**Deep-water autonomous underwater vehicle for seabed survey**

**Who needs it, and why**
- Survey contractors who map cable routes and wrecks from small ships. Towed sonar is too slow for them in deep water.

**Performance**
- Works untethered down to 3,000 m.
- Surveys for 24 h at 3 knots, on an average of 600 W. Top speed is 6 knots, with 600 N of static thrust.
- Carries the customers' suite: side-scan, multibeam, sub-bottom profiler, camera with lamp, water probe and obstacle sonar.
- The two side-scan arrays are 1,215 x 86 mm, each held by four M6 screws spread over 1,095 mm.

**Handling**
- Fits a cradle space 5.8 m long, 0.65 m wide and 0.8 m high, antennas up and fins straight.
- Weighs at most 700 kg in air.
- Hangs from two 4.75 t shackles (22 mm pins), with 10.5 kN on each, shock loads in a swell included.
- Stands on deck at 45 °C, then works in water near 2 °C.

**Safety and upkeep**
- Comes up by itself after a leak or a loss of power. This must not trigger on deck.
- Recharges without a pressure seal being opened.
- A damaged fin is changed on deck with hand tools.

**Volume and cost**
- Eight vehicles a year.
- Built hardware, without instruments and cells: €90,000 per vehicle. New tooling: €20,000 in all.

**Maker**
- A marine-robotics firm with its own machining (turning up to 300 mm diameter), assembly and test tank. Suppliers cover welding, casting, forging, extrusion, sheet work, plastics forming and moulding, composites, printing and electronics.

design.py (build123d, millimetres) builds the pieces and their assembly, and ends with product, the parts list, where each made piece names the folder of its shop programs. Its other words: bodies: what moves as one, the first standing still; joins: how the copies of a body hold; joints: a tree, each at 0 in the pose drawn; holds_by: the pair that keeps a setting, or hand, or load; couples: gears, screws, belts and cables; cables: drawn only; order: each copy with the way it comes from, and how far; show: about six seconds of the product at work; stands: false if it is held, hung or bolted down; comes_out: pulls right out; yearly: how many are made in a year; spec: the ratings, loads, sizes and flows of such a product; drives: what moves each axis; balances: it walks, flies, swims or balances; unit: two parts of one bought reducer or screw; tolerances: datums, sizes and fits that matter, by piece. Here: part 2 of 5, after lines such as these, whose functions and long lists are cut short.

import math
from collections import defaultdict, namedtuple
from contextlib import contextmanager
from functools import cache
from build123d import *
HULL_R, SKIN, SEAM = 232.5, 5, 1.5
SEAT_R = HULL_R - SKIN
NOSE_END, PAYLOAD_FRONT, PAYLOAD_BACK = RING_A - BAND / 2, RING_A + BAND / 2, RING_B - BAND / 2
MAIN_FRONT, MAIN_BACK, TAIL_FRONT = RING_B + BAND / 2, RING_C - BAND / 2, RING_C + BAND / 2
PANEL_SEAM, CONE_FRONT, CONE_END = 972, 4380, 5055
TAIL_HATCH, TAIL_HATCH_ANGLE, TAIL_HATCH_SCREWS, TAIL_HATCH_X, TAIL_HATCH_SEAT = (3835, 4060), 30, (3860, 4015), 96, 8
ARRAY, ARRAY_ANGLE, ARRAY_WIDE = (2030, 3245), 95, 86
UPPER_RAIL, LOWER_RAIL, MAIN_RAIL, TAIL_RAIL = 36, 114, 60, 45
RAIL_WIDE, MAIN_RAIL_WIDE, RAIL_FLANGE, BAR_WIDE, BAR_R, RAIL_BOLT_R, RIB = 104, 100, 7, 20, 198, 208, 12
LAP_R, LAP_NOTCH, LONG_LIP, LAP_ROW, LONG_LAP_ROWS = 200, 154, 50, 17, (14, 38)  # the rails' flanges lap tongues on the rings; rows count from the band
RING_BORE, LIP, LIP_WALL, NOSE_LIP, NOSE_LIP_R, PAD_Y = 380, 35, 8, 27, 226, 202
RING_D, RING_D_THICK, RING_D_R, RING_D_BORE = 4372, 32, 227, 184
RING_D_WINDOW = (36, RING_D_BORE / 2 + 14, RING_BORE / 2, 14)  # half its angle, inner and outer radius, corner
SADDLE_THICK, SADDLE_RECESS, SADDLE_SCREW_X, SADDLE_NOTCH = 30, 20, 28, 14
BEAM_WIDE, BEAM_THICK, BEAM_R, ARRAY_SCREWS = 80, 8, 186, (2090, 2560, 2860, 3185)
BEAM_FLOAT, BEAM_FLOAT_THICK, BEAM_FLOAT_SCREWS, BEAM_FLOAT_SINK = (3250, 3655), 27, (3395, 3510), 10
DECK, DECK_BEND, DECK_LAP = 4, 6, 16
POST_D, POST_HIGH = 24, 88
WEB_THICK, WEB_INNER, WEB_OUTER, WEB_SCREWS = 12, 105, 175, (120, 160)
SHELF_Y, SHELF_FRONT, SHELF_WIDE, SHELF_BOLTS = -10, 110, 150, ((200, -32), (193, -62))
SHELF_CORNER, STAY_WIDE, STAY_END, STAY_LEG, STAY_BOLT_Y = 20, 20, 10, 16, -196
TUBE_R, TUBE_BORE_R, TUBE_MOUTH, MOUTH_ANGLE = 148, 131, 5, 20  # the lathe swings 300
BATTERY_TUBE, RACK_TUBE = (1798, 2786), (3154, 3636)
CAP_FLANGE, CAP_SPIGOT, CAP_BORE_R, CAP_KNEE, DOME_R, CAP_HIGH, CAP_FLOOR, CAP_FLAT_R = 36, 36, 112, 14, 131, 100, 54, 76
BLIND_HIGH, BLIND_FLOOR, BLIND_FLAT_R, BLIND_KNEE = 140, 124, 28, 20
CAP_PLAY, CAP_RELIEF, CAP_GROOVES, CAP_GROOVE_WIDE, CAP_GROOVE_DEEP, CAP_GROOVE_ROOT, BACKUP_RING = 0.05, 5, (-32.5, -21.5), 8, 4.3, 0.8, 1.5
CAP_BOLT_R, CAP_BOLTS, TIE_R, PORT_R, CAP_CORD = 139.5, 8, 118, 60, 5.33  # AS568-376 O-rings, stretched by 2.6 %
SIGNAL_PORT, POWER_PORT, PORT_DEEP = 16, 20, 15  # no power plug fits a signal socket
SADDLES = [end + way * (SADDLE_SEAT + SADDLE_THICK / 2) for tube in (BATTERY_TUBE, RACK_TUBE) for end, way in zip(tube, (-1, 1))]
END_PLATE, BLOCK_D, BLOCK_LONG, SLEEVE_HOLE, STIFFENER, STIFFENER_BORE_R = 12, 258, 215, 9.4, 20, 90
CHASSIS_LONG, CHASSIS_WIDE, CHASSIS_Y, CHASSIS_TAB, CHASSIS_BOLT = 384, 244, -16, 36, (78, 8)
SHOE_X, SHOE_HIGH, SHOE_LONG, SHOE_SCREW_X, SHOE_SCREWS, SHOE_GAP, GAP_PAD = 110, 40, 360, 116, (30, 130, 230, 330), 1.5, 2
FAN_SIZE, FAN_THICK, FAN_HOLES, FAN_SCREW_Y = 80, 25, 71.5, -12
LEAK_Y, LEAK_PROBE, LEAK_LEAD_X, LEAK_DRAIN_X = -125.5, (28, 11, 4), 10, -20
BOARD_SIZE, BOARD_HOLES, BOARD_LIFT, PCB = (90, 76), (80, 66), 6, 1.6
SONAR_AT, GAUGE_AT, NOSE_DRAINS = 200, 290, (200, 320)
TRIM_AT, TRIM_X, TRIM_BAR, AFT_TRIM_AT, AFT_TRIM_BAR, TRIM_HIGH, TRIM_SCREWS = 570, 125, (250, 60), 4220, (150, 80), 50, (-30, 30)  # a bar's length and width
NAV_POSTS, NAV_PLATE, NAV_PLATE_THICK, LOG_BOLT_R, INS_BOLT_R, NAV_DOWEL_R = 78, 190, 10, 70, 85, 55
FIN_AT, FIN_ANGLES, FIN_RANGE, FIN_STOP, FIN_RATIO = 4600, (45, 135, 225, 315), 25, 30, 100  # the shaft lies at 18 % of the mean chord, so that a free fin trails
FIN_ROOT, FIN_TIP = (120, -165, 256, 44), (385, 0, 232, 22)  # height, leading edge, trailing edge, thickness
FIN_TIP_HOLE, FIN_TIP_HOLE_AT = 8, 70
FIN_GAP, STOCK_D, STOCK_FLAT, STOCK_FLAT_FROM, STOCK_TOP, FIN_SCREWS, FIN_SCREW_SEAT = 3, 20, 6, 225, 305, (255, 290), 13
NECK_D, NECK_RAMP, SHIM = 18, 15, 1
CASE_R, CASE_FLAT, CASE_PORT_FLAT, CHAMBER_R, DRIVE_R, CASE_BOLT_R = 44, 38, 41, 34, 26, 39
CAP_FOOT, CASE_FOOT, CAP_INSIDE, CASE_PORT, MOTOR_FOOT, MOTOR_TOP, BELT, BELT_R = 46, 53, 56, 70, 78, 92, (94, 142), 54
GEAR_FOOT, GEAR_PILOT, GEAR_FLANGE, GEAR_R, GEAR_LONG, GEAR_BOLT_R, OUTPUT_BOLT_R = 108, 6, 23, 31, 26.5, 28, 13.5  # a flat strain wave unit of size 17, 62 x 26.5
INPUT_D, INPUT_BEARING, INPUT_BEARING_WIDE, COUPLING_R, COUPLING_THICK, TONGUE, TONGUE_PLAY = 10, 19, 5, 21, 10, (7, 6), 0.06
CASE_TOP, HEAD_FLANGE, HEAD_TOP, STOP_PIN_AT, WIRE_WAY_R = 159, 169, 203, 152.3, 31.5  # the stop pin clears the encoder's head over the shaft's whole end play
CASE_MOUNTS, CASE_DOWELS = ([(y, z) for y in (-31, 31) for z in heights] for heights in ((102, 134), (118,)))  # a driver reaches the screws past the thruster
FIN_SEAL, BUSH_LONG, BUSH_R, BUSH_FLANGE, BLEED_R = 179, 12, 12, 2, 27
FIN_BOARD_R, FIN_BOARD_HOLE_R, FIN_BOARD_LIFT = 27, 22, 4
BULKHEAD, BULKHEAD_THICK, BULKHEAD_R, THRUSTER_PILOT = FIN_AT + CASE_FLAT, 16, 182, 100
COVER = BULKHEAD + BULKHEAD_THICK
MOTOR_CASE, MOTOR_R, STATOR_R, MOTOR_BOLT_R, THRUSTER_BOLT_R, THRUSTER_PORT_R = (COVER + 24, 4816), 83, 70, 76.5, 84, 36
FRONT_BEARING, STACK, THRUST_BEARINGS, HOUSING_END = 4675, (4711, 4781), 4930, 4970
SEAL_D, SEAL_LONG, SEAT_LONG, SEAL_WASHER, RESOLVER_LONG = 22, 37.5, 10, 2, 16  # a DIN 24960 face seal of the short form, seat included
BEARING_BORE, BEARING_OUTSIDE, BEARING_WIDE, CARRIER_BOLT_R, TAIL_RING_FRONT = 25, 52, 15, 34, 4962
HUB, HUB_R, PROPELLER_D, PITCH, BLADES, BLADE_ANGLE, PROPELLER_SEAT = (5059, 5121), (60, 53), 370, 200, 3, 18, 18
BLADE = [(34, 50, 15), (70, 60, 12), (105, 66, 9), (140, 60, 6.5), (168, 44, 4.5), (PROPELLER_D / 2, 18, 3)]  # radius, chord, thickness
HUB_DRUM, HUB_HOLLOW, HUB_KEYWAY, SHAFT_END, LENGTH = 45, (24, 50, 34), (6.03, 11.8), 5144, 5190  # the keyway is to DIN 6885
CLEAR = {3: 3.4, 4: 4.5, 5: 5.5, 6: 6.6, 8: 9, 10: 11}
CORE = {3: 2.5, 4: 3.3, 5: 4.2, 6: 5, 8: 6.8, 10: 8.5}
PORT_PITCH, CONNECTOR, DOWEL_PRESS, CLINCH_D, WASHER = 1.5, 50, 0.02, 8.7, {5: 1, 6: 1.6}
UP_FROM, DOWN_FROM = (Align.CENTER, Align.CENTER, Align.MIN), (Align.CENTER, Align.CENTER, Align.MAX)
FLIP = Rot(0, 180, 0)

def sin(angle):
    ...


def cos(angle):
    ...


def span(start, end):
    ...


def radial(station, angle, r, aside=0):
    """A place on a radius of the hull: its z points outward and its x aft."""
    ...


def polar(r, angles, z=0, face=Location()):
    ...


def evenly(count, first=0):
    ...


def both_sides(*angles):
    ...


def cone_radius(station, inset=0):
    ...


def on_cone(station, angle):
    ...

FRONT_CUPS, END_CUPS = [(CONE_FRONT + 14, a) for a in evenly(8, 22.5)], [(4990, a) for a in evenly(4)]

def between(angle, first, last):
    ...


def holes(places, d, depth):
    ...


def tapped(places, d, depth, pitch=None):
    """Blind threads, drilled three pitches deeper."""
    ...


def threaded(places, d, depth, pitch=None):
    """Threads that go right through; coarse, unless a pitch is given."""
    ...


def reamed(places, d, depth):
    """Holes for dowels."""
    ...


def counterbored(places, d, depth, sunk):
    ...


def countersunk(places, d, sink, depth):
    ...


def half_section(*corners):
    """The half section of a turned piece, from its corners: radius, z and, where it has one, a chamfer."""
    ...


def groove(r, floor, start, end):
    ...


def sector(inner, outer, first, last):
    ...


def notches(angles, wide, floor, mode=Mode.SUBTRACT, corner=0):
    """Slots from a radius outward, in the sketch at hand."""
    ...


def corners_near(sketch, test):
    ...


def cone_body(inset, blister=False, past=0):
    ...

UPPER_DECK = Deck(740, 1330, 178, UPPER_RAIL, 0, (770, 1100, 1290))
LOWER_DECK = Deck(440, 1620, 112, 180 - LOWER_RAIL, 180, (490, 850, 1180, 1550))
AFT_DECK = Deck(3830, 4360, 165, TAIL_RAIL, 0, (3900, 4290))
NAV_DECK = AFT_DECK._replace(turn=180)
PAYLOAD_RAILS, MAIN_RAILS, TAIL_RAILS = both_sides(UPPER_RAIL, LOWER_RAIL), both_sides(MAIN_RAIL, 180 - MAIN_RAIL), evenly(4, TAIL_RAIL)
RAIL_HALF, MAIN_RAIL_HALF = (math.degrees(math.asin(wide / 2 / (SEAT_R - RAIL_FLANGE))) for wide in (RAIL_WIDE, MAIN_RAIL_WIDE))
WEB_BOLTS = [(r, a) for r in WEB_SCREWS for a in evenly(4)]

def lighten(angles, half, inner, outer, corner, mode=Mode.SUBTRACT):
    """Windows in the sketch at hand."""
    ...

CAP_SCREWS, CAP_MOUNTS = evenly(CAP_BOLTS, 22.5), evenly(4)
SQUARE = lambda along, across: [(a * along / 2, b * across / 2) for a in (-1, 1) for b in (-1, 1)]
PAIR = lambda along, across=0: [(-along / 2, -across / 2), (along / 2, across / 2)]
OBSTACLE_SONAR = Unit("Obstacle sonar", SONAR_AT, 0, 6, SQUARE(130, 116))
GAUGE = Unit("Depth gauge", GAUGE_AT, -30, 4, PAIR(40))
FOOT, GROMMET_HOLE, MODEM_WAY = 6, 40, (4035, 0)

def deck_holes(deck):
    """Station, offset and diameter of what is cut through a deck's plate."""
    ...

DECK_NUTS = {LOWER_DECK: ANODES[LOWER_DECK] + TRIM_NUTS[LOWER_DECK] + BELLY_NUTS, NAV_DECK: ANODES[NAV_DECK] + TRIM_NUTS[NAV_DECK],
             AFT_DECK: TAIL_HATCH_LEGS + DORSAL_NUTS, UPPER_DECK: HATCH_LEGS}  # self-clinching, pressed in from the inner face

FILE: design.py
def deck_corner(deck):
    """Half the width of a deck's plate, and how far from that corner its flange meets the middle of the rail."""
    return (BAR_R - deck.height * cos(deck.rails)) / sin(deck.rails), (deck.height - BAR_R * cos(deck.rails)) / sin(deck.rails)


def flange_screws(deck):
    return [radial(s - deck.front, a, BAR_R - DECK) * FLIP for s in deck.screws for a in both_sides(deck.rails)]


def bent_deck(deck):
    half, reach = deck_corner(deck)
    a, flange = deck.rails, reach + DECK_LAP
    with BuildPart() as plate:
        with BuildSketch():
            with BuildLine():
                edges = []
                for inset in (0, DECK):
                    corner = (half - inset * math.tan(math.radians(a / 2)), deck.height - inset)
                    edges.append((half + flange * cos(a) - inset * sin(a), deck.height - flange * sin(a) - inset * cos(a)))
                    FilletPolyline((-edges[-1][0], edges[-1][1]), (-corner[0], corner[1]), corner, edges[-1], radius=DECK_BEND + DECK - inset)
                for side in (1, -1):
                    Line(*((side * x, y) for x, y in edges))
            make_face()
        extrude(amount=span(deck.front, deck.back), dir=(0, 0, 1))
        for station, aside, d in deck_holes(deck):
            holes([radial(station - deck.front, 0, deck.height, aside)], d, DECK)
        holes([radial(s - deck.front, 0, deck.height, x) for s, x in DECK_NUTS[deck]], CLINCH_D, DECK)
        holes(flange_screws(deck), CLEAR[6], DECK)
    return plate.part


def make_antenna_deck():
    return bent_deck(UPPER_DECK)


def make_payload_deck():
    return bent_deck(LOWER_DECK)


def make_modem_deck():
    return bent_deck(AFT_DECK)


def make_navigation_deck():
    return bent_deck(NAV_DECK)


SHELF_LONG, SHELF_EAR, SHELF_DROP = span(SHELF_FRONT, NOSE_END), 30, 86
SHELF_FLANGE = [(212, SHELF_Y - DECK - DECK_BEND), (212, -50), (198, -SHELF_DROP)]
SHELF_HOLES = [(u.station + s, u.aside + x, CLEAR[u.thread]) for u in (OBSTACLE_SONAR, GAUGE) for s, x in u.screws]
SHELF_WINDOWS = [(x, -54, GROMMET_HOLE) for x in (GAUGE.aside, -GAUGE.aside, *both_sides(130))]
STAY_AT, STAY_X = SONAR_AT + OBSTACLE_SONAR.screws[1][0], OBSTACLE_SONAR.screws[1][1]
STAY_PATH = [(SHELF_Y - DECK, STAY_AT - STAY_END), (SHELF_Y - DECK, STAY_AT + STAY_LEG), (STAY_BOLT_Y + STAY_LEG, NOSE_END), (STAY_BOLT_Y - STAY_END, NOSE_END)]  # its outer face: y, station
STAY_SLOPE = math.degrees(math.atan2(STAY_PATH[1][0] - STAY_PATH[2][0], STAY_PATH[2][1] - STAY_PATH[1][1]))


def make_sonar_shelf():
    wide, bend = SHELF_FLANGE[0][0], DECK + DECK_BEND
    with BuildPart() as shelf:
        with BuildSketch(Plane.ZX.offset(SHELF_Y - DECK)) as top:
            Rectangle(SHELF_LONG - bend, SHELF_WIDE, align=(Align.MIN, Align.CENTER))
            with Locations((SHELF_LONG - SHELF_EAR, 0)):
                Rectangle(SHELF_EAR - bend, 2 * wide, align=(Align.MIN, Align.CENTER))
            fillet(corners_near(top, lambda x, y, r: x > 1 and abs(y) < SHELF_WIDE), SHELF_CORNER)
        extrude(amount=DECK)
        extrude(Plane.YZ * Pos(SHELF_Y - bend, SHELF_LONG - bend) * sector(DECK_BEND, bend, 0, 90), amount=wide, both=True)
        with BuildSketch(Plane.XY.offset(SHELF_LONG - DECK)):
            Polygon(*[(-x, y) for x, y in SHELF_FLANGE], *SHELF_FLANGE[::-1], align=None)
        extrude(amount=DECK, dir=(0, 0, 1))
        for station, aside, d in SHELF_HOLES:
            holes([radial(station - SHELF_FRONT, 0, SHELF_Y, aside)], d, DECK)
        for x, y, d in SHELF_WINDOWS + [(side * x, y, CLEAR[6]) for x, y in SHELF_BOLTS for side in (1, -1)]:
            holes([Pos(x, y, SHELF_LONG)], d, DECK)
    return shelf.part


def make_shelf_stay():
    """Two of them prop the shelf under the sonar's front feet, from the foot of the nose ring."""
    (top, tip), (_, knee), (heel, face), (foot, _) = STAY_PATH
    knee_in, heel_in = (DECK * math.tan(math.radians(turn / 2)) for turn in (STAY_SLOPE, 90 - STAY_SLOPE))
    inner = [(top - DECK, tip), (top - DECK, knee - knee_in), (heel - heel_in, face - DECK), (foot, face - DECK)]
    with BuildPart() as stay:
        with BuildSketch(Plane.YZ):
            with BuildLine():
                FilletPolyline(*STAY_PATH, radius=DECK_BEND + DECK)
                FilletPolyline(*inner, radius=DECK_BEND)
                for end in (0, -1):
                    Line(STAY_PATH[end], inner[end])
            make_face()
        extrude(amount=STAY_WIDE / 2, both=True)
        holes([radial(STAY_AT, 0, top), Pos(0, STAY_BOLT_Y, face)], CLEAR[6], DECK)
    return stay.part


def make_post():
    with BuildPart() as post:
        revolve(half_section((0, 0), (POST_D / 2, 0, 0.5), (POST_D / 2, POST_HIGH, 0.5), (0, POST_HIGH)), Axis.Z)
        tapped([FLIP, Pos(0, 0, POST_HIGH)], 8, 18)
    return post.part


NAV_SCREWS = [Pos(x, y, NAV_PLATE_THICK) for x, y in SQUARE(2 * NAV_POSTS, 2 * NAV_POSTS)]
LOG_SCREWS, INS_SCREWS, NAV_DOWELS = (polar(r, angles, NAV_PLATE_THICK) for r, angles in ((LOG_BOLT_R, evenly(4, 45)), (INS_BOLT_R, evenly(4, 45)), (NAV_DOWEL_R, evenly(2))))


def make_navigation_plate():
    """Two dowels line the inertial unit above up with the Doppler log below."""
    with BuildPart() as plate:
        with BuildSketch():
            RectangleRounded(NAV_PLATE, NAV_PLATE, 17)
            Circle(42, mode=Mode.SUBTRACT)
        extrude(amount=NAV_PLATE_THICK)
        holes(NAV_SCREWS, CLEAR[8], NAV_PLATE_THICK)
        countersunk(LOG_SCREWS, CLEAR[6], 14, NAV_PLATE_THICK)
        threaded(INS_SCREWS, 6, NAV_PLATE_THICK)
        reamed(NAV_DOWELS, 6 - DOWEL_PRESS, NAV_PLATE_THICK)
    return plate.part


WEB_LONG = span(RING_D + RING_D_THICK, BULKHEAD)


def make_tail_web():
    with BuildPart() as web:
        with BuildSketch():
            Rectangle(WEB_LONG, span(WEB_INNER, WEB_OUTER), align=Align.MIN)
            with Locations((WEB_LONG / 2, span(WEB_INNER, WEB_OUTER) / 2)), GridLocations(98, 0, 2, 1):
                SlotOverall(84, 40, mode=Mode.SUBTRACT)
        extrude(amount=WEB_THICK)
        tapped([Pos(x, r - WEB_INNER, WEB_THICK / 2) * Rot(0, turn, 0) for r in WEB_SCREWS for x, turn in ((0, -90), (WEB_LONG, 90))], 6, 17)
    return web.part


ACTUATOR_BOLTS, ACTUATOR_DOWELS = ([Rot(0, 0, -a) * Pos(y, z, BULKHEAD_THICK) for a in FIN_ANGLES for y, z in spots] for spots in (CASE_MOUNTS, CASE_DOWELS))


def make_tail_bulkhead():
    with BuildPart() as bulkhead:
        with BuildSketch():
            Circle(BULKHEAD_R)
            Circle(THRUSTER_PILOT / 2, mode=Mode.SUBTRACT)
            with Locations(*polar(143, [a + off for a in evenly(4) for off in both_sides(17)])):
                Circle(24, mode=Mode.SUBTRACT)
        extrude(amount=BULKHEAD_THICK)
        counterbored(ACTUATOR_BOLTS, 6, BULKHEAD_THICK, 7)
        reamed(ACTUATOR_DOWELS, 6 - DOWEL_PRESS, BULKHEAD_THICK)
        holes([place for r, a in WEB_BOLTS for place in polar(r, [a], BULKHEAD_THICK)], CLEAR[6], BULKHEAD_THICK)
        holes(polar(THRUSTER_BOLT_R, evenly(4), BULKHEAD_THICK), CLEAR[8], BULKHEAD_THICK)
    return bulkhead.part


# ================================================================ Buoyancy
# With its foam at this density the vehicle weighs 608 kg and displaces 616 kg of sea water, cables and oil included. It lies level, with its centre of gravity 11 below that of buoyancy
# The trim bars weigh 16 kg, which is the margin for scatter; letting the drop weight go adds 8.5 kg of lift at the bow
FOAM_DENSITY = 0.42  # kg/l: syntactic foam of glass microspheres in epoxy, rated for 3,000 m
# The floats are rigid, and are milled to size from bought blocks; most are stacks of slabs. None is bonded to the frame, so each screw can be undone without cutting foam
# At 3,000 m they shrink by 0.5 %: that shears the bed on a tube by 17 %, and the tape in a panel by 30 %
FLOAT_PLAY, BOND, BED, BED_WIDE, TAPE, TAPE_WIDE, TAPE_LONG, CHANNEL, FLOAT_CORNER = 0.7, 0.05, 2, 40, 1, 25, 270, 22, 10.5
FLOAT_R, TAPED_R, FLOAT_BORE_R, TUBE_SLAB = SEAT_R - FLOAT_PLAY, SEAT_R - TAPE, TUBE_R + BED + BOND, 101.6
Stack = namedtuple("Stack", "front back count")  # the room, and how many slabs fill it
BATTERY_STACK, SHORT_STACK, RACK_STACK = (Stack(front + SADDLE_THICK / 2, back - SADDLE_THICK / 2, count) for front, back, count in zip(SADDLES, SADDLES[1:], (10, 3, 5)))
PAYLOAD_STACK, TAIL_STACK, CORE_STACK = Stack(PAYLOAD_FRONT + LIP, PAYLOAD_BACK - LONG_LIP, 12), Stack(TAIL_FRONT + LIP, RING_D, 6), Stack(4149, 4331, 2)
DECK_STACK, DECK_FLOAT_X, DECK_FLOAT_Y = Stack(TAIL_HATCH[1] + 6, RING_D, 3), 42, AFT_DECK.height + 7
FLOAT_FLOOR, FLOAT_TOP, SHORT_FLOAT_WIDE, SHORT_BORE_R = DECK - LOWER_DECK.height + 6 + FLOAT_PLAY, 165, 318, DOME_R + 2
TAIL_FLOAT_X, TAIL_FLOAT_Y, CORE_FLOOR, TUNNEL = 96, 114, -60, (100, 28)
COLLAR_FLOAT, COLLAR_RIM_R = (SADDLES[3] + SADDLE_THICK / 2 + FLOAT_PLAY, TAIL_STACK.front), BAR_R - 1
COLLAR_BORES = [(TUBE_R, COLLAR_FLOAT[0] + 8), (DOME_R + 1, 3716), (116, RACK_TUBE[1] + CAP_HIGH + 1), (84, 3785), (115, COLLAR_FLOAT[1])]  # radius, and up to which station
CONE_FLOAT, CONE_FOOT, HOSE_WAY, CONE_POCKET = (RING_D + RING_D_THICK + FLOAT_PLAY, BULKHEAD - FLOAT_PLAY), 50, (24, 82), (2 * BELT_R + 8, FIN_AT - CASE_R - 1)
CONE_WAIST, GARTER_AT, GARTER = sum(CONE_FLOAT) / 2, 4410, (20, 3)
GARTER_SEAT = round(cone_radius(CONE_WAIST + 5, SKIN + FLOAT_PLAY), 1)
Course = namedtuple("Course", "front back bore")  # the bores leave a gap for the water that cools the thruster
FORE_COURSE = Course(COVER + 6 + FLOAT_PLAY, 4745, MOTOR_R + 15)
MIDDLE_COURSE = Course(FORE_COURSE.back + BOND, 4845, MOTOR_R + 7)
AFT_COURSE, STERN_TAPE = Course(MIDDLE_COURSE.back + BOND, TAIL_RING_FRONT - FLOAT_PLAY, 48), (4765, 4955)


def slab(stack):
    return round((span(stack.front, stack.back) - 2 * FLOAT_PLAY) / stack.count - BOND, 1)


def slab_fronts(stack):
    pitch = slab(stack) + BOND
    return [(stack.front + stack.back + BOND) / 2 + (k - stack.count / 2) * pitch for k in range(stack.count)]


def rail_bed(angle):
    """Room for a main rail's flange."""
    inner = FLOAT_R - RAIL_FLANGE + FLOAT_CORNER
    with BuildSketch() as bed:
        add(sector(inner, inner + RAIL_FLANGE, angle - MAIN_RAIL_HALF, angle + MAIN_RAIL_HALF))
        offset(amount=FLOAT_CORNER)
    return bed.sketch


def main_float(first, last, thick, bore=FLOAT_BORE_R, r=FLOAT_R, wide=None):
    """Lies between two rails, and leaves a channel under each for the cables and for the water that cools and rinses the housing."""
    with BuildPart() as block:
        with BuildSketch():
            add(sector(bore, r, first, last))
            notches((first, last), CHANNEL, 0)
            for a in (first, last):
                add(rail_bed(a), mode=Mode.SUBTRACT)
            if between(ARRAY_ANGLE, first, last):
                notches([ARRAY_ANGLE], ARRAY_WIDE + 10, BEAM_R - FLOAT_PLAY, corner=FLOAT_CORNER)
            if wide:
                notches([0], wide, 0, Mode.INTERSECT)
            if bore < CAP_BOLT_R:  # it clears a saddle's screw
                with Locations((0, bore)):
                    SlotOverall(2 * (FLOAT_CORNER + 4), 2 * FLOAT_CORNER, rotation=90, mode=Mode.SUBTRACT)
        extrude(amount=thick, dir=(0, 0, 1))
    return block.part


def make_long_float():
    """One slab of the row along a housing. It is bonded at its middle only, on a rubber band round the tube, and water passes under the rest."""
    return main_float(-MAIN_RAIL, MAIN_RAIL, TUBE_SLAB)


def make_short_float():
    """Taped into a main panel, it lifts off with it and bares the housings' plugs, valves and anodes."""
    return main_float(-MAIN_RAIL, MAIN_RAIL, slab(SHORT_STACK), SHORT_BORE_R, TAPED_R, SHORT_FLOAT_WIDE)


def make_flank_float():
    return main_float(MAIN_RAIL, 180 - MAIN_RAIL, TUBE_SLAB)


def make_payload_float():
    """The slabs make one block, which lies shut in between rails and rings, and slides out over the payload deck's nuts when the nose ring is off."""
    with BuildPart() as block:
        with BuildSketch():
            Circle(FLOAT_R)
            notches([0], 2 * HULL_R, FLOAT_TOP)
            notches([180], 2 * HULL_R, -FLOAT_FLOOR)
            notches(PAYLOAD_RAILS, RAIL_WIDE + 2 * FLOAT_PLAY, BAR_R - 12, corner=FLOAT_CORNER)
        extrude(amount=slab(PAYLOAD_STACK), dir=(0, 0, 1))
    return block.part


def make_collar_float():
    """Lies shut in between the last saddle and the aft ring. Its bore steps over the cap's dome, and widens again for a hand at the plugs."""
    (front, back), neck, shoulder = COLLAR_FLOAT, RING_BORE / 2 - FLOAT_PLAY, MAIN_BACK - FLOAT_PLAY
    starts = [front, *(end for _, end in COLLAR_BORES)]
    bore = [(r, z) for (r, end), start in zip(COLLAR_BORES, starts) for z in (start, end)]
    with BuildPart() as block:
        revolve(half_section(*bore, (neck, back), (neck, shoulder), (COLLAR_RIM_R, shoulder), (COLLAR_RIM_R, front)), Axis.Z)
    return block.part


def make_tail_float():
    """Taped into a tail side panel, it passes between the rails and comes off with it. That opens the tail bay, and bares the main rails' screws."""
    with BuildPart() as block:
        with BuildSketch():
            Circle(TAPED_R)
            notches([90], 2 * TAIL_FLOAT_Y, TAIL_FLOAT_X, Mode.INTERSECT)
        extrude(amount=slab(TAIL_STACK), dir=(0, 0, 1))
    return block.part


def make_core_float():
    """Bonded to a tail float, above a compensator; it draws off the thruster's leads, which lie in its notch."""
    with BuildPart() as block:
        with BuildSketch():
            with Locations((FLOAT_PLAY, CORE_FLOOR)):
                Rectangle(TAIL_FLOAT_X - BOND - FLOAT_PLAY, span(CORE_FLOOR, TAIL_FLOAT_Y), align=Align.MIN)
            SlotOverall(*TUNNEL, mode=Mode.SUBTRACT)
        extrude(amount=slab(CORE_STACK), dir=(0, 0, 1))
    return block.part


def make_deck_float():
    """Taped into the tail's top or belly panel, beside what stands on the deck."""
    with BuildPart() as block:
        with BuildSketch():
            Circle(TAPED_R)
            with Locations((DECK_FLOAT_X, DECK_FLOAT_Y)):
                Rectangle(span(DECK_FLOAT_X, TAIL_FLOAT_Y), HULL_R, align=Align.MIN, mode=Mode.INTERSECT)
        extrude(amount=slab(DECK_STACK), dir=(0, 0, 1))
    return block.part


def make_beam_float():
    """Screwed to an array beam, aft of the array."""
    with BuildPart() as block:
        Box(span(*BEAM_FLOAT), ARRAY_WIDE, BEAM_FLOAT_THICK, align=(Align.MIN, Align.CENTER, Align.MIN))
        counterbored([Pos(s - BEAM_FLOAT[0], 0, BEAM_FLOAT_THICK) for s in BEAM_FLOAT_SCREWS], 6, BEAM_FLOAT_THICK, BEAM_FLOAT_SINK)
    return block.part


def make_ring_float():
    """Lies in a window of the cone ring, shut in by the floats on either side."""
    with BuildPart() as block:
        with BuildSketch():
            lighten([0], *RING_D_WINDOW, Mode.ADD)
            offset(amount=-FLOAT_PLAY)
        extrude(amount=RING_D_THICK, dir=(0, 0, 1))
    return block.part


def cone_float_section():
    """The thruster's leads pass under its foot, and an actuator's hose in its notch."""
    wide, high = HOSE_WAY
    with BuildSketch() as section:
        add(sector(CONE_FOOT, GARTER_SEAT, -45, 45))
        notches(both_sides(45), WEB_THICK + 2 * BOND, 0)
        notches([0], 2 * HULL_R, CONE_FOOT, Mode.INTERSECT)
        SlotOverall(2 * high, wide, rotation=90, mode=Mode.SUBTRACT)
    return section.sketch


def make_cone_float():
    """A rubber garter round their straight fore halves draws the four between the webs. Each lifts out over its actuator and the thruster's screws; the actuator can then come off its dowels."""
    body, section, (wide, front) = cone_body(SKIN + FLOAT_PLAY), cone_float_section(), CONE_POCKET
    with BuildPart() as block:
        extrude(Pos(0, 0, CONE_FLOAT[0] - CONE_FRONT) * section, amount=span(*CONE_FLOAT), dir=(0, 0, 1))
        add(body, mode=Mode.INTERSECT)
        with Locations((0, 0, front - CONE_FRONT)):
            Box(wide, 2 * HULL_R, span(front, BULKHEAD), align=UP_FROM, mode=Mode.SUBTRACT)
    return block.part


def stern_section(course):
    """Half a ring. It is straight for the first 5, where the cutter's corner can't reach."""
    with BuildSketch() as section:
        Circle(round(cone_radius(course.front + 5, SKIN + TAPE), 1))
        Circle(course.bore, mode=Mode.SUBTRACT)
        notches([0], 2 * HULL_R, FLOAT_PLAY, Mode.INTERSECT)
    return section.sketch


def stern_float(course):
    """Three courses are bonded together and taped into a half of the tail cone. They lift off with it, and bare the actuators' screws."""
    body, section = Pos(0, 0, CONE_FRONT) * cone_body(SKIN + TAPE), stern_section(course)
    with BuildPart() as block:
        extrude(Pos(0, 0, course.front) * section, amount=span(course.front, course.back), dir=(0, 0, 1))
        add(body, mode=Mode.INTERSECT)
    return block.part


def make_stern_float():
    return stern_float(FORE_COURSE)


def make_middle_stern_float():
    return stern_float(MIDDLE_COURSE)


def make_aft_stern_float():
    return stern_float(AFT_COURSE)


def trim_bar(long, wide):
    """Bars at the bow and in the tail are sawn to the lengths that set both buoyancy and pitch in the test tank."""
    with BuildPart() as weight:
        Box(long, wide, TRIM_HIGH, align=UP_FROM)
        holes([Pos(x, 0, TRIM_HIGH) for x in TRIM_SCREWS], CLEAR[6], TRIM_HIGH)
    return weight.part


def make_trim_weight():
    return trim_bar(*TRIM_BAR)


def make_aft_trim_weight():
    return trim_bar(*AFT_TRIM_BAR)


# ================================================================ Pressure housings
CAP_SPIGOT_R, CAP_GROOVE_R, TIES = TUBE_BORE_R - CAP_PLAY, TUBE_BORE_R - CAP_GROOVE_DEEP, evenly(4, 45)
Ports = namedtuple("Ports", "power signal")
RACK_POWER, BATTERY_POWER = 22.5, 45  # the power ports lie at these angles to either side
RACK_PORTS = Ports(polar(PORT_R, both_sides(RACK_POWER), CAP_HIGH), polar(PORT_R, evenly(8, RACK_POWER)[1:-1], CAP_HIGH))
BATTERY_PORTS = Ports(polar(PORT_R, both_sides(BATTERY_POWER), CAP_HIGH), polar(PORT_R, (*both_sides(180 - BATTERY_POWER), 180), CAP_HIGH))

def housing_tube(long):
    """Each mouth is wider than the O-rings, and leads them in on a slope."""
    mouth = TUBE_BORE_R + round(TUBE_MOUTH * math.tan(math.radians(MOUTH_ANGLE)), 1)
    with BuildPart() as tube:
        revolve(half_section((TUBE_BORE_R, TUBE_MOUTH), (mouth, 0), (TUBE_R, 0, 1), (TUBE_R, long, 1), (mouth, long), (TUBE_BORE_R, long - TUBE_MOUTH)), Axis.Z)
        tapped(polar(CAP_BOLT_R, CAP_SCREWS, 0, FLIP) + polar(CAP_BOLT_R, CAP_SCREWS, long), 5, 15)
    return tube.part


def make_battery_tube():
    return housing_tube(span(*BATTERY_TUBE))


def make_rack_tube():
    return housing_tube(span(*RACK_TUBE))


def domed_cap(high, floor, flat, knee, ports=None):
    """Its flange bears on the tube's end at z = 0. Two O-rings of 90 Shore seal its spigot, each with a back-up ring on its dry side, over a gap of 0.1 at most.
    The ports stand near the rim of a crown 46 thick, where it bends least. That, the relief under the flange and the grooves' round roots keep it under 290 MPa at 3,000 m.
    The seats of its screws are masked in anodising, so that they bond cap, tube and anodes. Air let in at the vacuum port pushes it out."""
    with BuildPart() as cap:
        with BuildSketch(Plane.XZ):
            with BuildLine():
                Polyline((CAP_BORE_R, knee), (CAP_BORE_R, -CAP_SPIGOT), (CAP_SPIGOT_R - 1, -CAP_SPIGOT), (CAP_SPIGOT_R, 2.5 - CAP_SPIGOT), (CAP_SPIGOT_R, 0),
                         (TUBE_R - 0.5, 0), (TUBE_R, 0.5), (TUBE_R, CAP_FLANGE - 1), (TUBE_R - 1, CAP_FLANGE), (DOME_R, CAP_FLANGE))
                TangentArc((DOME_R, CAP_FLANGE), (flat, high), tangent=(0, 1))
                Polyline((flat, high), (0, high), (0, floor), (flat - 4, floor))
                TangentArc((CAP_BORE_R, knee), (flat - 4, floor), tangent=(0, 1))
            make_face()
        revolve(axis=Axis.Z)
        with BuildSketch(Plane.XZ):
            with Locations(*((CAP_GROOVE_R, z) for z in CAP_GROOVES)):
                RectangleRounded(2 * CAP_GROOVE_DEEP, CAP_GROOVE_WIDE, CAP_GROOVE_ROOT, align=Align.MIN)
            with Locations((CAP_SPIGOT_R + CAP_RELIEF, -CAP_RELIEF)):
                SlotOverall(4 * CAP_RELIEF, 2 * CAP_RELIEF)
        revolve(axis=Axis.Z, mode=Mode.SUBTRACT)
        holes(polar(CAP_BOLT_R, CAP_SCREWS, CAP_FLANGE), CLEAR[5], CAP_FLANGE)
        tapped(polar(CAP_BOLT_R, CAP_MOUNTS, CAP_FLANGE), 6, 16)
        if ports:
            tapped(polar(TIE_R, TIES, -CAP_SPIGOT, FLIP), 6, 14)
            for alike, d in zip(ports, (POWER_PORT, SIGNAL_PORT)):
                holes(alike, d - PORT_PITCH, span(floor, high))
                tapped(alike, d, PORT_DEEP, PORT_PITCH)
    return cap.part


def make_rack_cap():
    return domed_cap(CAP_HIGH, CAP_FLOOR, CAP_FLAT_R, CAP_KNEE, RACK_PORTS)


def make_battery_cap():
    return domed_cap(CAP_HIGH, CAP_FLOOR, CAP_FLAT_R, CAP_KNEE, BATTERY_PORTS)


def make_battery_dome():
    """The fore end has no ports, since no hand reaches it inside the middle ring."""
    return domed_cap(BLIND_HIGH, BLIND_FLOOR, BLIND_FLAT_R, BLIND_KNEE)


def make_stiffener():
    """Slides in between the battery blocks, and halves the length over which the tube could buckle."""
    rim = TUBE_BORE_R - 0.1
    with BuildPart() as hoop:
        revolve(half_section((STIFFENER_BORE_R, 0, 0.5), (rim, 0, 1), (rim, STIFFENER, 1), (STIFFENER_BORE_R, STIFFENER, 0.5)), Axis.Z)
        holes(polar(TIE_R, TIES, STIFFENER), SLEEVE_HOLE, STIFFENER)
    return hoop.part


FUSE_SPAN, FUSE_FOOT, FUSE_HIGH = 2 * CHASSIS_BOLT[0] / 3, 5, 26  # a holder fits on any two neighbours of the four threads
FAN_SCREWS = [(x, FAN_SCREW_Y) for x in both_sides(FAN_HOLES / 2)]
LEAK_SEAT = Pos(0, LEAK_Y, END_PLATE / 2) * Rot(90, 0, 0)


def make_end_plate():
    """Slides in a housing's bore, and carries the rack or the battery blocks. A leak probe hangs under its flat, lower than the blocks; a hole drains the cap onto it."""
    with BuildPart() as plate:
        with BuildSketch() as windows:
            Circle(CAP_BORE_R - 2)
            Rectangle(2 * TUBE_R, 40, mode=Mode.SUBTRACT)
            fillet(windows.vertices(), 10)
        Cylinder(TUBE_BORE_R - 1, END_PLATE, align=UP_FROM)
        extrude(windows.sketch, amount=END_PLATE, mode=Mode.SUBTRACT)
        split(bisect_by=Plane.ZX.offset(LEAK_Y))
        holes(polar(TIE_R, TIES, END_PLATE), CLEAR[6], END_PLATE)
        threaded([Pos(x, CHASSIS_BOLT[1], END_PLATE) for x in both_sides(CHASSIS_BOLT[0], FUSE_SPAN / 2)], 5, END_PLATE)
        threaded([Pos(x, y, END_PLATE) for x, y in FAN_SCREWS], 4, END_PLATE)
        tapped([LEAK_SEAT], 4, 10)
        holes([LEAK_SEAT * Pos(x, 0, 0) for x in (LEAK_LEAD_X, LEAK_DRAIN_X)], 5, 20)
    return plate.part


# What the rack carries: name, above (1) or below (-1) the chassis, offset, distance from the front, length, width, height
Module = namedtuple("Module", "name side aside along long wide high")
DRIVE = Module("Thruster drive", 1, -56, 308, 124, 95, 52)
CONTACTOR = Module("Contactor", 1, -56, 195, 78, 58, 52)
CONVERTER_12, CONVERTER_24, CONVERTER_48 = (Module(f"Converter {v} V", 1, x, z, 104, 62, 24) for v, x, z in ((12, -56, 80), (24, 56, 195), (48, 56, 312)))
VEHICLE_PC, PAYLOAD_PC = Module("Vehicle computer", -1, 56, 74, 116, 96, 46), Module("Payload computer", -1, 56, 194, 116, 96, 46)
SONAR_UNIT = Module("Sonar transceiver", -1, 56, 314, 116, 96, 52)
CHARGE_RELAY, NETWORK = Module("Charge relay", -1, -56, 195, 90, 70, 25), Module("Ethernet switch", -1, -56, 312, 90, 70, 25)
POWER_BOARD, SAFETY_BOARD = Module("Power board", 1, 56, 76, *BOARD_SIZE, BOARD_LIFT + 10), Module("Safety board", -1, -56, 76, *BOARD_SIZE, BOARD_LIFT + 10)
MODULES = [DRIVE, CONTACTOR, CONVERTER_12, CONVERTER_24, CONVERTER_48, VEHICLE_PC, PAYLOAD_PC, SONAR_UNIT, CHARGE_RELAY, NETWORK]
CHASSIS_SLOTS, CHASSIS_SLOT, EAR = (137, 255), (70, 12), 2.5


def on_chassis(module):
    return radial(module.along, 0, CHASSIS_Y + DECK * (module.side > 0), module.aside) * Rot(90 - 90 * module.side, 0, 0)


def ear_holes(module):
    return [Pos(x, y, EAR) for x, y in PAIR(module.long - 10, module.wide - 16)]


def board_holes():
    return [Pos(x, y, 0) for x, y in SQUARE(*BOARD_HOLES)]


CHASSIS_THREADS = [on_chassis(m) * ear * Pos(0, 0, -EAR) for m in MODULES for ear in ear_holes(m)]
CHASSIS_STANDOFFS = [on_chassis(m) * hole for m in (POWER_BOARD, SAFETY_BOARD) for hole in board_holes()]
SHOE_FRONT, SHOE_FOOT, SHOE_R = (CHASSIS_LONG - SHOE_LONG) / 2, CHASSIS_Y + DECK, TUBE_BORE_R - SHOE_GAP
SHOE_BOLTS = [radial(SHOE_FRONT + z, 0, CHASSIS_Y, x) * FLIP for z in SHOE_SCREWS for x in both_sides(SHOE_SCREW_X)]


def make_chassis():
    top = CHASSIS_Y + CHASSIS_TAB
    with BuildPart() as chassis:
        with BuildSketch(Plane.YZ):
            with BuildLine():
                for inset in (0, DECK):
                    FilletPolyline((top, inset), (CHASSIS_Y + inset, inset), (CHASSIS_Y + inset, CHASSIS_LONG - inset), (top, CHASSIS_LONG - inset), radius=DECK_BEND + DECK - inset)
                for z in (0, CHASSIS_LONG - DECK):
                    Line((top, z), (top, z + DECK))
            make_face()
        extrude(amount=CHASSIS_WIDE / 2, both=True)
        with BuildSketch(Plane.ZX.offset(CHASSIS_Y)):
            with Locations(*((z, 0) for z in CHASSIS_SLOTS)):
                SlotOverall(*CHASSIS_SLOT)
        extrude(amount=DECK, mode=Mode.SUBTRACT)
        threaded(CHASSIS_THREADS, 3, DECK)
        holes(CHASSIS_STANDOFFS, 4.2, DECK)
        holes(SHOE_BOLTS, CLEAR[4], DECK)
        holes([Pos(x, CHASSIS_BOLT[1], z) for x in both_sides(CHASSIS_BOLT[0]) for z in (DECK, CHASSIS_LONG)], CLEAR[5], DECK)
    return chassis.part


def shoe_strip(outer, inner=None):
    """What lies over the chassis's edge, out to a radius."""
    with BuildSketch() as strip:
        with Locations((SHOE_X, SHOE_FOOT)):
            Rectangle(TUBE_R - SHOE_X, SHOE_HIGH, align=Align.MIN)
        Circle(outer, mode=Mode.INTERSECT)
        if inner:
            Circle(inner, mode=Mode.SUBTRACT)
    return strip.sketch


def make_heat_shoe():
    """Two of them lead the chassis's heat through gap pads into the tube."""
    with BuildPart() as shoe:
        extrude(shoe_strip(SHOE_R), amount=SHOE_LONG, dir=(0, 0, 1))
        tapped([radial(z, 0, SHOE_FOOT, SHOE_SCREW_X) * FLIP for z in SHOE_SCREWS], 4, 10)
    return shoe.part


def rack_board():
    with BuildPart() as board:
        Box(*BOARD_SIZE, PCB, align=UP_FROM)
        holes([hole * Pos(0, 0, PCB) for hole in board_holes()], 3.2, PCB)
    return board.part


def make_power_board():
    return rack_board()


def make_safety_board():
    return rack_board()


# ================================================================ Fins and actuators: z outward from the hull's axis, x aft
FIN_BOARD_HOLES, CASE_BOLTS = polar(FIN_BOARD_HOLE_R, evenly(3, 90)), evenly(4, 45)
CASE_CORD, CASE_GROOVE_R, CASE_SPIGOT = 2, CHAMBER_R - 1.6, 9
GEAR_TOP, GEAR_BOLTS, OUTPUT_BOLTS, END_PLAY = GEAR_FOOT + GEAR_LONG, evenly(6), evenly(4, 45), 0.2
INPUT_BEARINGS, INPUT_HUB = (GEAR_FOOT - 2 * INPUT_BEARING_WIDE - 1, GEAR_FOOT - INPUT_BEARING_WIDE), (GEAR_FOOT + 1, GEAR_FOOT + 11)
COUPLING_TOP = GEAR_TOP + COUPLING_THICK
COLLAR, COLLAR_R, CIRCLIP_AT, CIRCLIP_D = (COUPLING_TOP + 0.5, CASE_TOP - BUSH_FLANGE - END_PLAY), 15, HEAD_TOP + BUSH_FLANGE + END_PLAY + SHIM, 17
STOCK_FOOT = COLLAR[0] - TONGUE[1]
HEAD_BLEED, BLEED_SINK = Pos(-BLEED_R, 0, HEAD_FLANGE), 14
STOP_PIN_D, STOP_PIN_LONG, STOP_DEEP = 6, 40, 6.5
CASE_PORT_PLACE = Pos(-CASE_PORT_FLAT, 0, CASE_PORT) * Rot(0, -90, 0)
CASE_MOUNT_PLACES, CASE_DOWEL_PLACES = ([Pos(CASE_FLAT, y, z) * Rot(0, 90, 0) for y, z in spots] for spots in (CASE_MOUNTS, CASE_DOWELS))


def foil(height, nose, tail, thick):
    """A symmetric NACA section with a trailing edge of 2."""
    def half(t):
        return 5 * thick * (0.2969 * t ** 0.5 - 0.126 * t - 0.3516 * t ** 2 + 0.2843 * t ** 3 - 0.1036 * t ** 4) + t
    along = [(k / 10) ** 2 for k in range(11)]
    points = [Vector(nose + span(nose, tail) * t, side * half(t), height) for side, run in ((1, along[:0:-1]), (-1, along)) for t in run]
    return Face(Wire([Edge.make_spline(points, parameters=list(range(len(points)))), Edge.make_line(points[-1], points[0])]))


def fin_screws(y):
    return [Pos(0, y, z) * Rot(-90, 0, 0) for z in FIN_SCREWS]


def make_fin():
    """Two screws draw it onto its shaft's flat, so that it has no backlash."""
    hull = radial(FIN_AT - CONE_FRONT, 0, 0).inverse() * cone_body(-FIN_GAP)
    with BuildPart() as fin:
        loft([foil(*FIN_ROOT), foil(*FIN_TIP)], ruled=True)
        add(hull, mode=Mode.SUBTRACT)
        holes([Pos(0, 0, STOCK_FLAT_FROM + 1)], NECK_D + 0.6, 30)
        with BuildSketch(Plane.XY.offset(STOCK_TOP + 1)):
            Circle(NECK_D / 2 + 0.3)
            notches([0], 2 * STOCK_D, STOCK_FLAT)
        extrude(amount=STOCK_FLAT_FROM - STOCK_TOP, mode=Mode.SUBTRACT)
        countersunk(fin_screws(FIN_SCREW_SEAT), CLEAR[6], 14, span(STOCK_FLAT, FIN_SCREW_SEAT))
        holes(fin_screws(FIN_SCREW_SEAT + 5), 16, 5)
        holes([Pos(FIN_TIP_HOLE_AT, 0, FIN_TIP[0])], FIN_TIP_HOLE, 2 * FIN_TIP_HOLE)
    return fin.part


def keyway(z, long, wide, floor):
    """A DIN 6885 A keyway in a shaft, open to +y."""
    with BuildSketch(Plane.ZX.offset(floor)) as slot:
        with Locations((z, 0)):
            SlotOverall(long, wide)
    extrude(slot.sketch, amount=wide, dir=(0, 1, 0), mode=Mode.SUBTRACT)


FIN_KEY, ROTOR_KEY, PROPELLER_KEY = (sum(INPUT_HUB) / 2, 8, 3, 3.2), (sum(STACK) / 2, 50, 8, 11), (sum(HUB) / 2 - 2, 50, 6, 5.5)  # middle, length, width, floor


def make_fin_shaft():
    """Its collar and a DIN 471 circlip locate it on the bushes' flanges. Flat, holes and groove lie on a neck that the seal passes untouched, before a ramp opens it."""
    r, neck, ramp_top = STOCK_D / 2 - 0.03, NECK_D / 2 - 0.03, CIRCLIP_AT - SHIM
    ramp_foot = ramp_top - round((r - neck) / math.tan(math.radians(NECK_RAMP)), 1)
    with BuildPart() as shaft:
        revolve(half_section((0, STOCK_FOOT), (COLLAR_R, STOCK_FOOT, 0.5), (COLLAR_R, COLLAR[1], 0.3), (r, COLLAR[1]),
                             (r, ramp_foot), (neck, ramp_top), *groove(neck, CIRCLIP_D / 2, CIRCLIP_AT, CIRCLIP_AT + 1.3), (neck, STOCK_TOP, 1), (0, STOCK_TOP)), Axis.Z)
        with Locations((0, STOCK_FLAT, STOCK_FLAT_FROM)):
            Box(STOCK_D, STOCK_D, STOCK_TOP, align=(Align.CENTER, Align.MIN, Align.MIN), mode=Mode.SUBTRACT)
        with BuildSketch(Plane.XY.offset(STOCK_FOOT)):
            notches((0, 180), 3 * COLLAR_R, (TONGUE[0] - TONGUE_PLAY) / 2, Mode.ADD)
        extrude(amount=TONGUE[1], mode=Mode.SUBTRACT)
        reamed([Pos(0, COLLAR_R, STOP_PIN_AT) * Rot(-90, 0, 0)], STOP_PIN_D - DOWEL_PRESS, 2 * COLLAR_R + 1)
        threaded(fin_screws(STOCK_FLAT), 6, STOCK_FLAT + NECK_D / 2)
    return shaft.part


def coupling_slot():
    return Rectangle(3 * COUPLING_R, TONGUE[0])


def make_fin_coupling():
    """Screwed to the gearbox's output flange; the fin shaft's tongue lies in its slot."""
    slot = Pos(0, 0, COUPLING_TOP) * coupling_slot()
    with BuildPart() as coupling:
        revolve(half_section((0, GEAR_TOP), (COUPLING_R, GEAR_TOP, 0.5), (COUPLING_R, COUPLING_TOP, 0.5), (0, COUPLING_TOP)), Axis.Z)
        extrude(slot, amount=-TONGUE[1], mode=Mode.SUBTRACT)
        counterbored(polar(OUTPUT_BOLT_R, OUTPUT_BOLTS, COUPLING_TOP), 5, COUPLING_THICK, 5.5)
    return coupling.part


def make_rotor_shaft():
    """Runs in two 6800 bearings, with the motor's rotor below them and the gearbox's wave generator above."""
    seat, slip, foot, top = INPUT_D / 2 + 0.005, INPUT_D / 2 - 0.01, MOTOR_FOOT - 1, INPUT_HUB[1] + 0.5
    with BuildPart() as shaft:
        revolve(half_section((0, foot), (slip, foot, 0.5), (slip, INPUT_BEARINGS[0] - 1), (seat, INPUT_BEARINGS[0]), (seat, GEAR_FOOT), (6, GEAR_FOOT), (6, INPUT_HUB[0]),
                             (slip, INPUT_HUB[0]), (slip, top, 0.3), (0, top)), Axis.Z)
        keyway(*FIN_KEY)
    return shaft.part


def make_actuator_case():
    """A wall parts the motor from the gearbox, and holds the rotor's bearings, whose outer rings are bonded in against a shoulder. The belt outside takes the screws and dowels of the bulkhead."""
    (lower, upper), seat, pilot = INPUT_BEARINGS, INPUT_BEARING / 2 + 0.01, GEAR_FOOT + GEAR_PILOT
    with BuildPart() as case:
        revolve(half_section((CHAMBER_R, CASE_FOOT, 1), (CASE_R, CASE_FOOT, 0.5), (CASE_R, BELT[0]), (BELT_R, BELT[0], 1), (BELT_R, BELT[1], 1), (CASE_R, BELT[1]), (CASE_R, CASE_TOP, 0.5),
                             (CHAMBER_R, CASE_TOP, 1), (CHAMBER_R, pilot), (GEAR_R, pilot, 0.5), (GEAR_R, GEAR_FOOT), (seat, GEAR_FOOT, 0.3), (seat, upper), (seat - 1, upper),
                             (seat - 1, lower + INPUT_BEARING_WIDE), (seat, lower + INPUT_BEARING_WIDE), (seat, lower, 0.3), (DRIVE_R - 1.5, lower), (DRIVE_R - 1.5, MOTOR_TOP),
                             (DRIVE_R, MOTOR_TOP), (DRIVE_R, MOTOR_FOOT - 2, 0.5), (CHAMBER_R, MOTOR_FOOT - 2)), Axis.Z)
        split(bisect_by=Plane.YZ.offset(CASE_FLAT), keep=Keep.BOTTOM)
        split(bisect_by=Plane.YZ.offset(-CASE_PORT_FLAT))
        tapped(polar(CASE_BOLT_R, CASE_BOLTS, CASE_FOOT, FLIP) + polar(CASE_BOLT_R, CASE_BOLTS, CASE_TOP), 4, 12)
        tapped(polar(GEAR_BOLT_R, GEAR_BOLTS, GEAR_FOOT), 3, 8)
        holes(polar(WIRE_WAY_R, [270], MOTOR_FOOT - 2, FLIP), 4, span(MOTOR_FOOT - 3, pilot))
        tapped(CASE_MOUNT_PLACES, 6, 12.5)
        reamed(CASE_DOWEL_PLACES, 6.03, 8)
        threaded([CASE_PORT_PLACE], 12, 9, PORT_PITCH)
    return case.part


def make_actuator_cap():
    spigot = CHAMBER_R - 0.03
    with BuildPart() as cap:
        revolve(half_section((0, CAP_FOOT), (CASE_R, CAP_FOOT, 0.5), (CASE_R, CASE_FOOT), (spigot, CASE_FOOT), *groove(spigot, CASE_GROOVE_R, CASE_FOOT + 3, CASE_FOOT + 5.7),
                             (spigot, CASE_FOOT + CASE_SPIGOT, 0.8), (FIN_BOARD_R + 2, CASE_FOOT + CASE_SPIGOT), (FIN_BOARD_R + 2, CAP_INSIDE), (0, CAP_INSIDE)), Axis.Z)
        split(bisect_by=Plane.YZ.offset(CASE_FLAT - 0.5), keep=Keep.BOTTOM)
        holes(polar(CASE_BOLT_R, CASE_BOLTS, CASE_FOOT), CLEAR[4], span(CAP_FOOT, CASE_FOOT))
        tapped([Pos(0, 0, CAP_INSIDE) * hole for hole in FIN_BOARD_HOLES], 3, 5.5)
    return cap.part


def stop_pocket():
    """What the stop pin sweeps; its two walls are the fin's stops."""
    with BuildSketch() as pocket:
        add(sector(BUSH_R, STOP_PIN_LONG - COLLAR_R + 0.5, -FIN_STOP, FIN_STOP))
        offset(amount=STOP_PIN_D / 2)
    return pocket.sketch


def bleed_ports(places, wall):
    """For countersunk sealing screws, where oil goes in and air comes out."""
    threaded(places, 6, wall)
    countersunk(places, CORE[6], BLEED_SINK, BLEED_SINK / 2)


def make_actuator_head():
    """Carries the fin's load in two bushes, with one seal between them, so that no air is shut in and the seal sees only the oil's 0.5 bar."""
    spigot, foot, bore = CHAMBER_R - 0.03, CASE_TOP - CASE_SPIGOT, STOCK_D / 2 + 0.2
    seal = groove(bore, STOCK_D / 2 + 2, FIN_SEAL + 3.4, FIN_SEAL)
    with BuildPart() as head:
        revolve(half_section((16, CASE_TOP), (16, foot, 0.5), (spigot, foot, 0.8), *groove(spigot, CASE_GROOVE_R, CASE_TOP - 5.7, CASE_TOP - 3), (spigot, CASE_TOP),
                             (CASE_R, CASE_TOP), (CASE_R, HEAD_FLANGE, 0.5), (19, HEAD_FLANGE), (19, HEAD_TOP, 1), (BUSH_R, HEAD_TOP, 0.5), (BUSH_R, HEAD_TOP - BUSH_LONG),
                             (bore, HEAD_TOP - BUSH_LONG), *seal, (bore, CASE_TOP + BUSH_LONG), (BUSH_R, CASE_TOP + BUSH_LONG), (BUSH_R, CASE_TOP, 0.5)), Axis.Z)
        split(bisect_by=Plane.YZ.offset(CASE_FLAT - 0.5), keep=Keep.BOTTOM)
        holes(polar(CASE_BOLT_R, CASE_BOLTS, HEAD_FLANGE), CLEAR[4], span(CASE_TOP, HEAD_FLANGE))
        bleed_ports([HEAD_BLEED], span(foot, HEAD_FLANGE))
        extrude(Pos(0, 0, foot) * stop_pocket(), amount=STOP_DEEP, dir=(0, 0, 1), mode=Mode.SUBTRACT)
    return head.part


def make_fin_bush():
    """Its bore closes by the press fit, and then leaves 0.1 on the shaft."""
    bore, seat = STOCK_D / 2 + 0.06, BUSH_R + 0.04
    with BuildPart() as bush:
        revolve(half_section((bore, 0.2 - BUSH_LONG), (seat, 0.2 - BUSH_LONG, 0.5), (seat, 0), (15, 0), (15, BUSH_FLANGE), (bore, BUSH_FLANGE, 0.5)), Axis.Z)
    return bush.part


def make_fin_driver_board():
    with BuildPart() as board:
        Cylinder(FIN_BOARD_R, PCB, align=UP_FROM)
        holes([Pos(0, 0, PCB) * hole for hole in FIN_BOARD_HOLES], 3.2, PCB)
    return board.part


# ================================================================ Thruster: z is the station
MOTOR_BOLTS, MOTOR_CORD, MOTOR_SPIGOT, BEARING_FLANGE = evenly(6, 30), 3, 12, 12
COVER_BOSS, RESOLVER_R, RESOLVER_FRONT, CARRIER_FLANGE, CARRIER_END, RING_SCREW_SEAT = COVER - 14, 18.5, COVER + 3, HOUSING_END + 12, 5035, 5000
THRUSTER_PORTS = [Pos(x, 0, COVER_BOSS) * FLIP for x in (-THRUSTER_PORT_R, 0, THRUSTER_PORT_R)]  # power, resolver, oil
BEARINGS_END, RESOLVER_BACK, SPINNER_SEAT = THRUST_BEARINGS + 2 * BEARING_WIDE, RESOLVER_FRONT + RESOLVER_LONG, SHAFT_END + 13
SEAL_SHOULDER = BEARINGS_END + 10
SEAL_SEAT = SEAL_SHOULDER + SEAL_WASHER + SEAL_LONG - SEAT_LONG
MOTOR_BLEEDS = [radial(s, a, MOTOR_R) for s in (STACK[0] - 11, STACK[1] + 12) for a in (0, 180)]  # above and below, on both sides of the stator


def make_motor_cover():
    spigot, pilot, face = STATOR_R - 0.04, THRUSTER_PILOT / 2 - 0.05, MOTOR_CASE[0]
    with BuildPart() as cover:
        revolve(half_section((0, COVER_BOSS), (pilot, COVER_BOSS, 1), (pilot, COVER), (96, COVER, 0.5), (96, face, 0.5), (spigot, face), *groove(spigot, STATOR_R - 2.4, face + 4, face + 8),
                             (spigot, face + MOTOR_SPIGOT, 1), (BEARING_OUTSIDE / 2, face + MOTOR_SPIGOT, 0.5), (BEARING_OUTSIDE / 2, FRONT_BEARING - 0.5),
                             (RESOLVER_R, FRONT_BEARING - 0.5, 0.5), (RESOLVER_R, RESOLVER_FRONT), (15, RESOLVER_FRONT), (15, COVER), (0, COVER)), Axis.Z)
        counterbored(polar(MOTOR_BOLT_R, [a + 15 for a in MOTOR_BOLTS], COVER, FLIP), 6, span(COVER, face), 7)
        threaded(polar(THRUSTER_BOLT_R, evenly(4), face), 8, span(COVER, face))
        threaded(THRUSTER_PORTS[1:2], SIGNAL_PORT, span(COVER_BOSS, COVER), PORT_PITCH)
        for port, d, way in zip(THRUSTER_PORTS[::2], (POWER_PORT, SIGNAL_PORT), (14, 10)):
            tapped([port], d, 14.5, PORT_PITCH)
            holes([port], way, span(COVER_BOSS, face + MOTOR_SPIGOT))
    return cover.part


def make_motor_case():
    front, back = MOTOR_CASE
    with BuildPart() as case:
        revolve(half_section((STATOR_R, front, 1), (MOTOR_R, front, 0.5), (MOTOR_R, back, 0.5), (STATOR_R - 3, back, 1), (STATOR_R - 3, STACK[1]), (STATOR_R, STACK[1])), Axis.Z)
        tapped(polar(MOTOR_BOLT_R, [a + 15 for a in MOTOR_BOLTS], front, FLIP) + polar(MOTOR_BOLT_R, MOTOR_BOLTS, back), 6, 15)
        bleed_ports(MOTOR_BLEEDS, span(STATOR_R - 4, MOTOR_R))
    return case.part


def make_bearing_housing():
    spigot, face = STATOR_R - 3.04, MOTOR_CASE[1]
    with BuildPart() as housing:
        revolve(half_section((22, face - MOTOR_SPIGOT, 1), (spigot, face - MOTOR_SPIGOT, 1), *groove(spigot, STATOR_R - 5.4, face - 8, face - 4), (spigot, face), (MOTOR_R, face, 0.5),
                             (MOTOR_R, face + BEARING_FLANGE, 0.5), (42, face + BEARING_FLANGE), (42, HOUSING_END, 1), (BEARING_OUTSIDE / 2, HOUSING_END, 1),
                             (BEARING_OUTSIDE / 2, THRUST_BEARINGS), (22, THRUST_BEARINGS)), Axis.Z)
        holes(polar(MOTOR_BOLT_R, MOTOR_BOLTS, face + BEARING_FLANGE), CLEAR[6], BEARING_FLANGE)
        tapped(polar(CARRIER_BOLT_R, evenly(8), HOUSING_END), 5, 12)
    return housing.part


def make_seal_carrier():
    """Locates the thrust bearings, which stand back to back, and holds the seat of a DIN 24960 face seal."""
    spigot = BEARING_OUTSIDE / 2 - 0.03
    with BuildPart() as carrier:
        revolve(half_section((21, BEARINGS_END, 0.5), (spigot, BEARINGS_END, 0.8), *groove(spigot, BEARING_OUTSIDE / 2 - 1.6, BEARINGS_END + 3.5, BEARINGS_END + 6.2), (spigot, HOUSING_END),
                             (42, HOUSING_END), (42, CARRIER_FLANGE, 0.5), (26, CARRIER_FLANGE), (26, CARRIER_END, 1), (12, CARRIER_END), (12, SEAL_SEAT + SEAT_LONG),
                             (18.5, SEAL_SEAT + SEAT_LONG), (18.5, SEAL_SEAT, 1), (21, SEAL_SEAT)), Axis.Z)
        counterbored(polar(CARRIER_BOLT_R, evenly(4), CARRIER_FLANGE), 5, 12, 6)
        holes(polar(CARRIER_BOLT_R, evenly(4, 45), CARRIER_FLANGE), CLEAR[5], 12)
    return carrier.part


def make_tail_ring():
    """Holds the ends of the cone's two halves."""
    side = [(cone_radius(s, SKIN + 0.1), s) for s in (TAIL_RING_FRONT + 4, 5010, CONE_END)]
    with BuildPart() as ring:
        with BuildSketch(Plane.XZ):
            with BuildLine():
                ThreePointArc(*side)
                Polyline(side[2], (13, CONE_END), (13, CARRIER_END + 1), (26.5, CARRIER_END + 1), (26.5, CARRIER_FLANGE), (42.1, CARRIER_FLANGE), (42.1, TAIL_RING_FRONT + 1),
                         (43.1, TAIL_RING_FRONT), (side[0][0], TAIL_RING_FRONT), side[0])
            make_face()
        revolve(axis=Axis.Z)
        counterbored(polar(CARRIER_BOLT_R, evenly(4, 45), CONE_END), 5, span(CARRIER_FLANGE, CONE_END), span(RING_SCREW_SEAT, CONE_END))
        tapped([on_cone(s, a) * Pos(0, 0, -SKIN) for s, a in END_CUPS], 6, 17)
    return ring.part


def make_propeller_shaft():
    seat, hub_seat, front, hub = BEARING_BORE / 2 + 0.005, PROPELLER_SEAT / 2 - 0.02, RESOLVER_FRONT, HUB[0] - 2
    with BuildPart() as shaft:
        revolve(half_section((0, front), (5.99, front, 0.5), (5.99, RESOLVER_BACK), (10, RESOLVER_BACK, 0.3), (10, FRONT_BEARING), (seat, FRONT_BEARING, 0.5),
                             (seat, FRONT_BEARING + BEARING_WIDE), (14.99, FRONT_BEARING + BEARING_WIDE, 0.5),
                             (14.99, STACK[1] + 2), (18, STACK[1] + 2, 0.5), (18, STACK[1] + 10, 0.5), (15.5, STACK[1] + 10), (15.5, THRUST_BEARINGS, 0.3), (seat, THRUST_BEARINGS),
                             *groove(seat, 11.3, BEARINGS_END - 3, BEARINGS_END)[:3], (12.5, BEARINGS_END), (12.5, SEAL_SHOULDER, 0.7), (SEAL_D / 2, SEAL_SHOULDER),  # M25 x 1.5
                             (SEAL_D / 2, hub, 0.5), (hub_seat, hub), (hub_seat, HUB[1] - 3, 0.5), (4.8, HUB[1] - 3), (4.8, HUB[1] + 1), (6, HUB[1] + 1),
                             (6, SHAFT_END, 1), (0, SHAFT_END)), Axis.Z)  # M12
        keyway(*ROTOR_KEY)
        keyway(*PROPELLER_KEY)
        tapped([Pos(0, 0, SHAFT_END)], 6, 14)
    return shaft.part


def blade_sections():
    middle = sum(HUB) / 2 - 4
    return [radial(middle, 0, r) * Rot(0, 0, 90 - math.degrees(math.atan(PITCH / (2 * math.pi * r)))) * foil(0, -0.45 * chord, 0.55 * chord, thick) for r, chord, thick in BLADE]


def propeller_casting():
    """The hub is a drum where the blades stand, so that its wax leaves a two-part die, and is hollowed from the front"""
    blade, (boss, rim, deep) = Solid.make_loft([section.outer_wire() for section in blade_sections()]), HUB_HOLLOW
    with BuildPart() as casting:
        revolve(half_section((0, HUB[0]), (HUB_R[0], HUB[0]), (HUB_R[0], HUB[0] + HUB_DRUM), (HUB_R[1], HUB[1]), (0, HUB[1])), Axis.Z)
        with PolarLocations(0, BLADES):
            add(blade)
        with BuildSketch(Plane.XZ):
            with Locations(((boss + rim) / 2, HUB[0])):
                RectangleRounded(rim - boss, 2 * deep, 8)
        revolve(axis=Axis.Z, mode=Mode.SUBTRACT)
    return casting.part
